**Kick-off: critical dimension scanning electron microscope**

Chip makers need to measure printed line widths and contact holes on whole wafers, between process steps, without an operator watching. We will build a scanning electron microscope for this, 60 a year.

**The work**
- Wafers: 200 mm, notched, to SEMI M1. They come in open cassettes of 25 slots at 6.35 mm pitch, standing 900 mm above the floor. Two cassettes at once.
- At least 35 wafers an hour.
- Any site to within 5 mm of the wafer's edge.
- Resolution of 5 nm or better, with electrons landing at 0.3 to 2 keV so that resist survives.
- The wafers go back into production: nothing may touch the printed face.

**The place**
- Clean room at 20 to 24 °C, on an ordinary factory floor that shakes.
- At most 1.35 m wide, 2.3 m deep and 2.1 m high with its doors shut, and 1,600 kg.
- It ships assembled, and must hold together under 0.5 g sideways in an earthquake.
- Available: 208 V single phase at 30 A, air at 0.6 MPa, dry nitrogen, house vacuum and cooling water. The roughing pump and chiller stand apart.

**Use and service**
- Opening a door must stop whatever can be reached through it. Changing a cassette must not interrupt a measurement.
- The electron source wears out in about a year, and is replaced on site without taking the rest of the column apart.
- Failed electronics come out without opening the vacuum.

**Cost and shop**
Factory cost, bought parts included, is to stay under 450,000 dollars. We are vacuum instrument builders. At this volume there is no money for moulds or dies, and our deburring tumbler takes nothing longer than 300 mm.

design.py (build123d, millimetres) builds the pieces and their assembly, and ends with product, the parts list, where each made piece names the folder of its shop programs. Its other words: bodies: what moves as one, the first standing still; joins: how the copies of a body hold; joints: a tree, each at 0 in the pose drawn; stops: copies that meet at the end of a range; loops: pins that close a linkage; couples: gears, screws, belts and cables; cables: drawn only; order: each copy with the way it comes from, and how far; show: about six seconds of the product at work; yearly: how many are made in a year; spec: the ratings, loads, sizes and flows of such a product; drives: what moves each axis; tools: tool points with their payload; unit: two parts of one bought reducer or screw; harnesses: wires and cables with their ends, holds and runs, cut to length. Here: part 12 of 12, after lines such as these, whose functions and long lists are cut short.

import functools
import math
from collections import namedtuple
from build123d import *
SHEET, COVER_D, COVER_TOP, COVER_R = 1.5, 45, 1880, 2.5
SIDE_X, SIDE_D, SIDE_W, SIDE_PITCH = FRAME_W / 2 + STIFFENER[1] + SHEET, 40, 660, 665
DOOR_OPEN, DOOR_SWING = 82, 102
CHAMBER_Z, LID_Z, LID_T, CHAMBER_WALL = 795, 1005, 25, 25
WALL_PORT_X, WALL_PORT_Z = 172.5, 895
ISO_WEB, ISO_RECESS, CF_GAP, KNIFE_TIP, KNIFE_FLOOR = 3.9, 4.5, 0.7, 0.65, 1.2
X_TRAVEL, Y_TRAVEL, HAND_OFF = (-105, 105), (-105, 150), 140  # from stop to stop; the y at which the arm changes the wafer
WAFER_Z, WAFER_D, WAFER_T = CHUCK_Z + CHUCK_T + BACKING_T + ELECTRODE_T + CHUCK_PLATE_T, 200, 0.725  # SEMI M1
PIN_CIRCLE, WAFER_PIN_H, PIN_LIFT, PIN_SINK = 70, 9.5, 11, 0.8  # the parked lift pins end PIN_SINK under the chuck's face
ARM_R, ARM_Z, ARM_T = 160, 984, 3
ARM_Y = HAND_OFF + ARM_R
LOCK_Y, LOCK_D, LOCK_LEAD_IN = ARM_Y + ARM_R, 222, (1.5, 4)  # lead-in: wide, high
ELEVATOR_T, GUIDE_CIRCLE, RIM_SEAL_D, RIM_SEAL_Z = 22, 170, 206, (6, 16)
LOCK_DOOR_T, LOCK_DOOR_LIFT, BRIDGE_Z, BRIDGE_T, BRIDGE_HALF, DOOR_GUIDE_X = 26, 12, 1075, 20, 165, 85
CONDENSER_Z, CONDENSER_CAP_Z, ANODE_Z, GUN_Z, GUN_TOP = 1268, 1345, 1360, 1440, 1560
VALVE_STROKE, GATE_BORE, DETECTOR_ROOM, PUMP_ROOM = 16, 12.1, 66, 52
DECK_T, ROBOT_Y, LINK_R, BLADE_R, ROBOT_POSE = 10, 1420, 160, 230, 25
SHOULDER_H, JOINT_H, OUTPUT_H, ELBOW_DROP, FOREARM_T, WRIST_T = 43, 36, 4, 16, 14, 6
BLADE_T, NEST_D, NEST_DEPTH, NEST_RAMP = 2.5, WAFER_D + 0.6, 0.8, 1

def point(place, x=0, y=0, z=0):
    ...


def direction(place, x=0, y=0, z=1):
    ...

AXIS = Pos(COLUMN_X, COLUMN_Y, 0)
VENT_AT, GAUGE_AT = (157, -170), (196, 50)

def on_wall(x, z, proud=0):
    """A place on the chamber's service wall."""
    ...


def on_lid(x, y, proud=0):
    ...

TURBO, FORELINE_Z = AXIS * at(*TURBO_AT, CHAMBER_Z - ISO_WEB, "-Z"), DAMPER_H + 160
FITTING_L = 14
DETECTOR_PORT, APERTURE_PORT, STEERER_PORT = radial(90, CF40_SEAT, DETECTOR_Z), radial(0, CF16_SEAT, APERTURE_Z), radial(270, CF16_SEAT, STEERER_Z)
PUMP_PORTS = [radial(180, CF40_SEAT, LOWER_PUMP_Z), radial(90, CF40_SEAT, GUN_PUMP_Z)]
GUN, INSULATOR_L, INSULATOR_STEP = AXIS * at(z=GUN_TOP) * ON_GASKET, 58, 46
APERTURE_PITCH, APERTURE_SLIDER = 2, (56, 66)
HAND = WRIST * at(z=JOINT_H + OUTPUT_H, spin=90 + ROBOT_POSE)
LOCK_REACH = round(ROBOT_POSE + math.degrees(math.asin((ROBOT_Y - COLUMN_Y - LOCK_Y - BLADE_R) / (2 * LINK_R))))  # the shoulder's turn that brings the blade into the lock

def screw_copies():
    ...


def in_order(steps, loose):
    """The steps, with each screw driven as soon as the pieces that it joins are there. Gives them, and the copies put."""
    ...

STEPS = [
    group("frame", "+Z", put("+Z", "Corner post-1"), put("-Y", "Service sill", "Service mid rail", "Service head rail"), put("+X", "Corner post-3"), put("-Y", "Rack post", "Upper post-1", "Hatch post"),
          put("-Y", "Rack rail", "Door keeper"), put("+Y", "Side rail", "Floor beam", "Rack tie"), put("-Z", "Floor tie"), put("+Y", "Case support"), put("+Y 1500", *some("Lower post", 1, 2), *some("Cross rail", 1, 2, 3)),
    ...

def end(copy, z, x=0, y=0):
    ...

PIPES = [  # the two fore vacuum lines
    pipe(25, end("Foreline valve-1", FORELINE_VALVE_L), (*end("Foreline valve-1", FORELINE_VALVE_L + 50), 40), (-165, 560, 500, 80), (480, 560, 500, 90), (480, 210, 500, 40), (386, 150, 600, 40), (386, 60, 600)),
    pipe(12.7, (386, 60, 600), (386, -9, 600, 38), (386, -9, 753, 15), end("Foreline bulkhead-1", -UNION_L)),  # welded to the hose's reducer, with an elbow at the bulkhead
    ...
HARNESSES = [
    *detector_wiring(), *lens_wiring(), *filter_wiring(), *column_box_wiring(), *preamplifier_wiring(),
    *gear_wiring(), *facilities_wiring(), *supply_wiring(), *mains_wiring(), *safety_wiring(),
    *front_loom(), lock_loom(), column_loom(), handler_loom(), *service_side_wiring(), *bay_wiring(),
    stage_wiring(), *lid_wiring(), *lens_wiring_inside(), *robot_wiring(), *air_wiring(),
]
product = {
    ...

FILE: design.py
    "tools": [{"on": "Chuck plate-1", "at": point(AXIS, z=WAFER_Z), "payload_kg": 0.06}, {"on": "Blade-1", "at": point(HAND, BLADE_R, 0, WRIST_T + BLADE_T - NEST_DEPTH), "payload_kg": 0.06},
              {"on": "Transfer arm-1", "at": point(AXIS, ARM_R, ARM_Y, ARM_Z + ARM_T), "payload_kg": 0.06}, {"on": "Elevator-1", "at": point(AXIS, 0, LOCK_Y, LID_Z + ELEVATOR_T), "payload_kg": 0.06}],
    "cables": PIPES,
    "harnesses": HARNESSES,
    "order": in_order(STEPS, screw_copies())[0],
    "show": [
        {"move": {"lock door": LOCK_DOOR_LIFT, "spinner": 360, "stage x": X_TRAVEL[0], "stage y": Y_TRAVEL[0]}, "seconds": 0.8},
        {"move": {"shoulder": -LOCK_REACH, "elbow": 2 * LOCK_REACH, "wrist": -LOCK_REACH, "stage x": X_TRAVEL[1]}, "seconds": 1},
        {"move": {"shoulder": 0, "elbow": 0, "wrist": 0, "stage x": 0, "stage y": HAND_OFF}, "seconds": 1},
        {"move": {"lock door": 0, "lift pins": PIN_LIFT, "column valve": -VALVE_STROKE, "gun valve": -VALVE_STROKE}, "seconds": 0.4},
        {"move": {"elevator crank": 180, "robot lift": -100, "service door": DOOR_OPEN}, "seconds": 1},
        {"move": {"transfer arm": 90, "port door 1": 100}, "seconds": 0.7},
        {"move": {"transfer arm": 0, "port door 1": 0}, "seconds": 0.7},
        {"move": {"elevator crank": 0, "lift pins": 0, "column valve": 0, "gun valve": 0, "robot lift": 0, "service door": 0}, "seconds": 1},
        {"move": {"stage y": 0, "aperture": APERTURE_PITCH}, "seconds": 0.5},
    ],
    "spec": {
        "size": [2 * SIDE_X, None, COVER_TOP],
        "grams": 1300000,
        "volts": 208, "watts": 3000, "wafer": WAFER_D, "mbar": 1e-6, "range_c": [20, 24],
        "vacuum": ["Chamber-1", "Chamber lid-1", "Lock door-1", "Column base-1", "Detector housing-1", "Anode housing-1", "Gun chamber-1"],
        "mates": [["Chuck plate-1", "wafer chuck 200"], ["Blade-1", "wafer pocket 200", point(HAND, BLADE_R, 0, WRIST_T + BLADE_T - NEST_DEPTH), [0, 0, 1]], ["Detector panel-1", "rack 19"],
                  ["Blank flange-1", "ISO-F63 flange", point(on_wall(WALL_PORT_X, WALL_PORT_Z, ISO_WEB)), [0, 1, 0]],
                  ["Gun flange-1", "CF63 flange", point(GUN), [0, 0, -1]],
                  ["Turbo pump-1", "KF25 flange", point(TURBO, 0, 100, FORELINE_Z), [0, -1, 0]],
                  ["Turbo pump-1", "ISO-F100 flange", point(TURBO), [0, 0, 1]],
                  ["Feedthrough flange-1", "ISO-F63 flange", point(on_wall(-WALL_PORT_X, WALL_PORT_Z, ISO_WEB)), [0, 1, 0]],
                  ["Chamber lid-1", "CF40 flange", point(on_lid(*GAUGE_AT)), [0, 0, 1]],
                  ["Gun chamber-1", "CF63 flange", point(AXIS, z=GUN_TOP), [0, 0, 1]],
                  *([host, f"{size} flange", point(port), direction(port)] for host, size, port in (
                      ("Detector housing-1", "CF40", DETECTOR_PORT), ("Detector housing-1", "CF16", APERTURE_PORT), ("Anode housing-1", "CF40", PUMP_PORTS[0]), ("Gun chamber-1", "CF40", PUMP_PORTS[1])))],
        "loads": [{"in": "Chamber-1", "bar": 1}, {"on": "Elevator-1", "newtons": round(0.1 * math.pi * LOCK_D ** 2 / 4), "way": [0, 0, -1], "at": point(AXIS, 0, LOCK_Y, LID_Z + ELEVATOR_T)}],  # the atmosphere
        "flows": [{"of": "vacuum", "bar": 1, "in": point(AXIS, 0, 0, WAFER_Z + 20), "out": point(TURBO, z=15), "bore": 6},
                  {"of": "vacuum", "bar": 1, "in": point(AXIS, 25, 0, GUN_Z + 40), "out": point(PUMP_PORTS[1], z=40), "bore": 8},
                  {"of": "air", "bar": 6, "in": end("Tube fitting-1", FITTING_L - 2), "out": end("Tube fitting-2", FITTING_L - 2), "bore": 2},
                  {"of": "nitrogen", "bar": 0.15, "in": end("Vent valve-1", 60), "out": point(on_lid(*VENT_AT, 2 - LID_T)), "bore": 3}],
    },
}
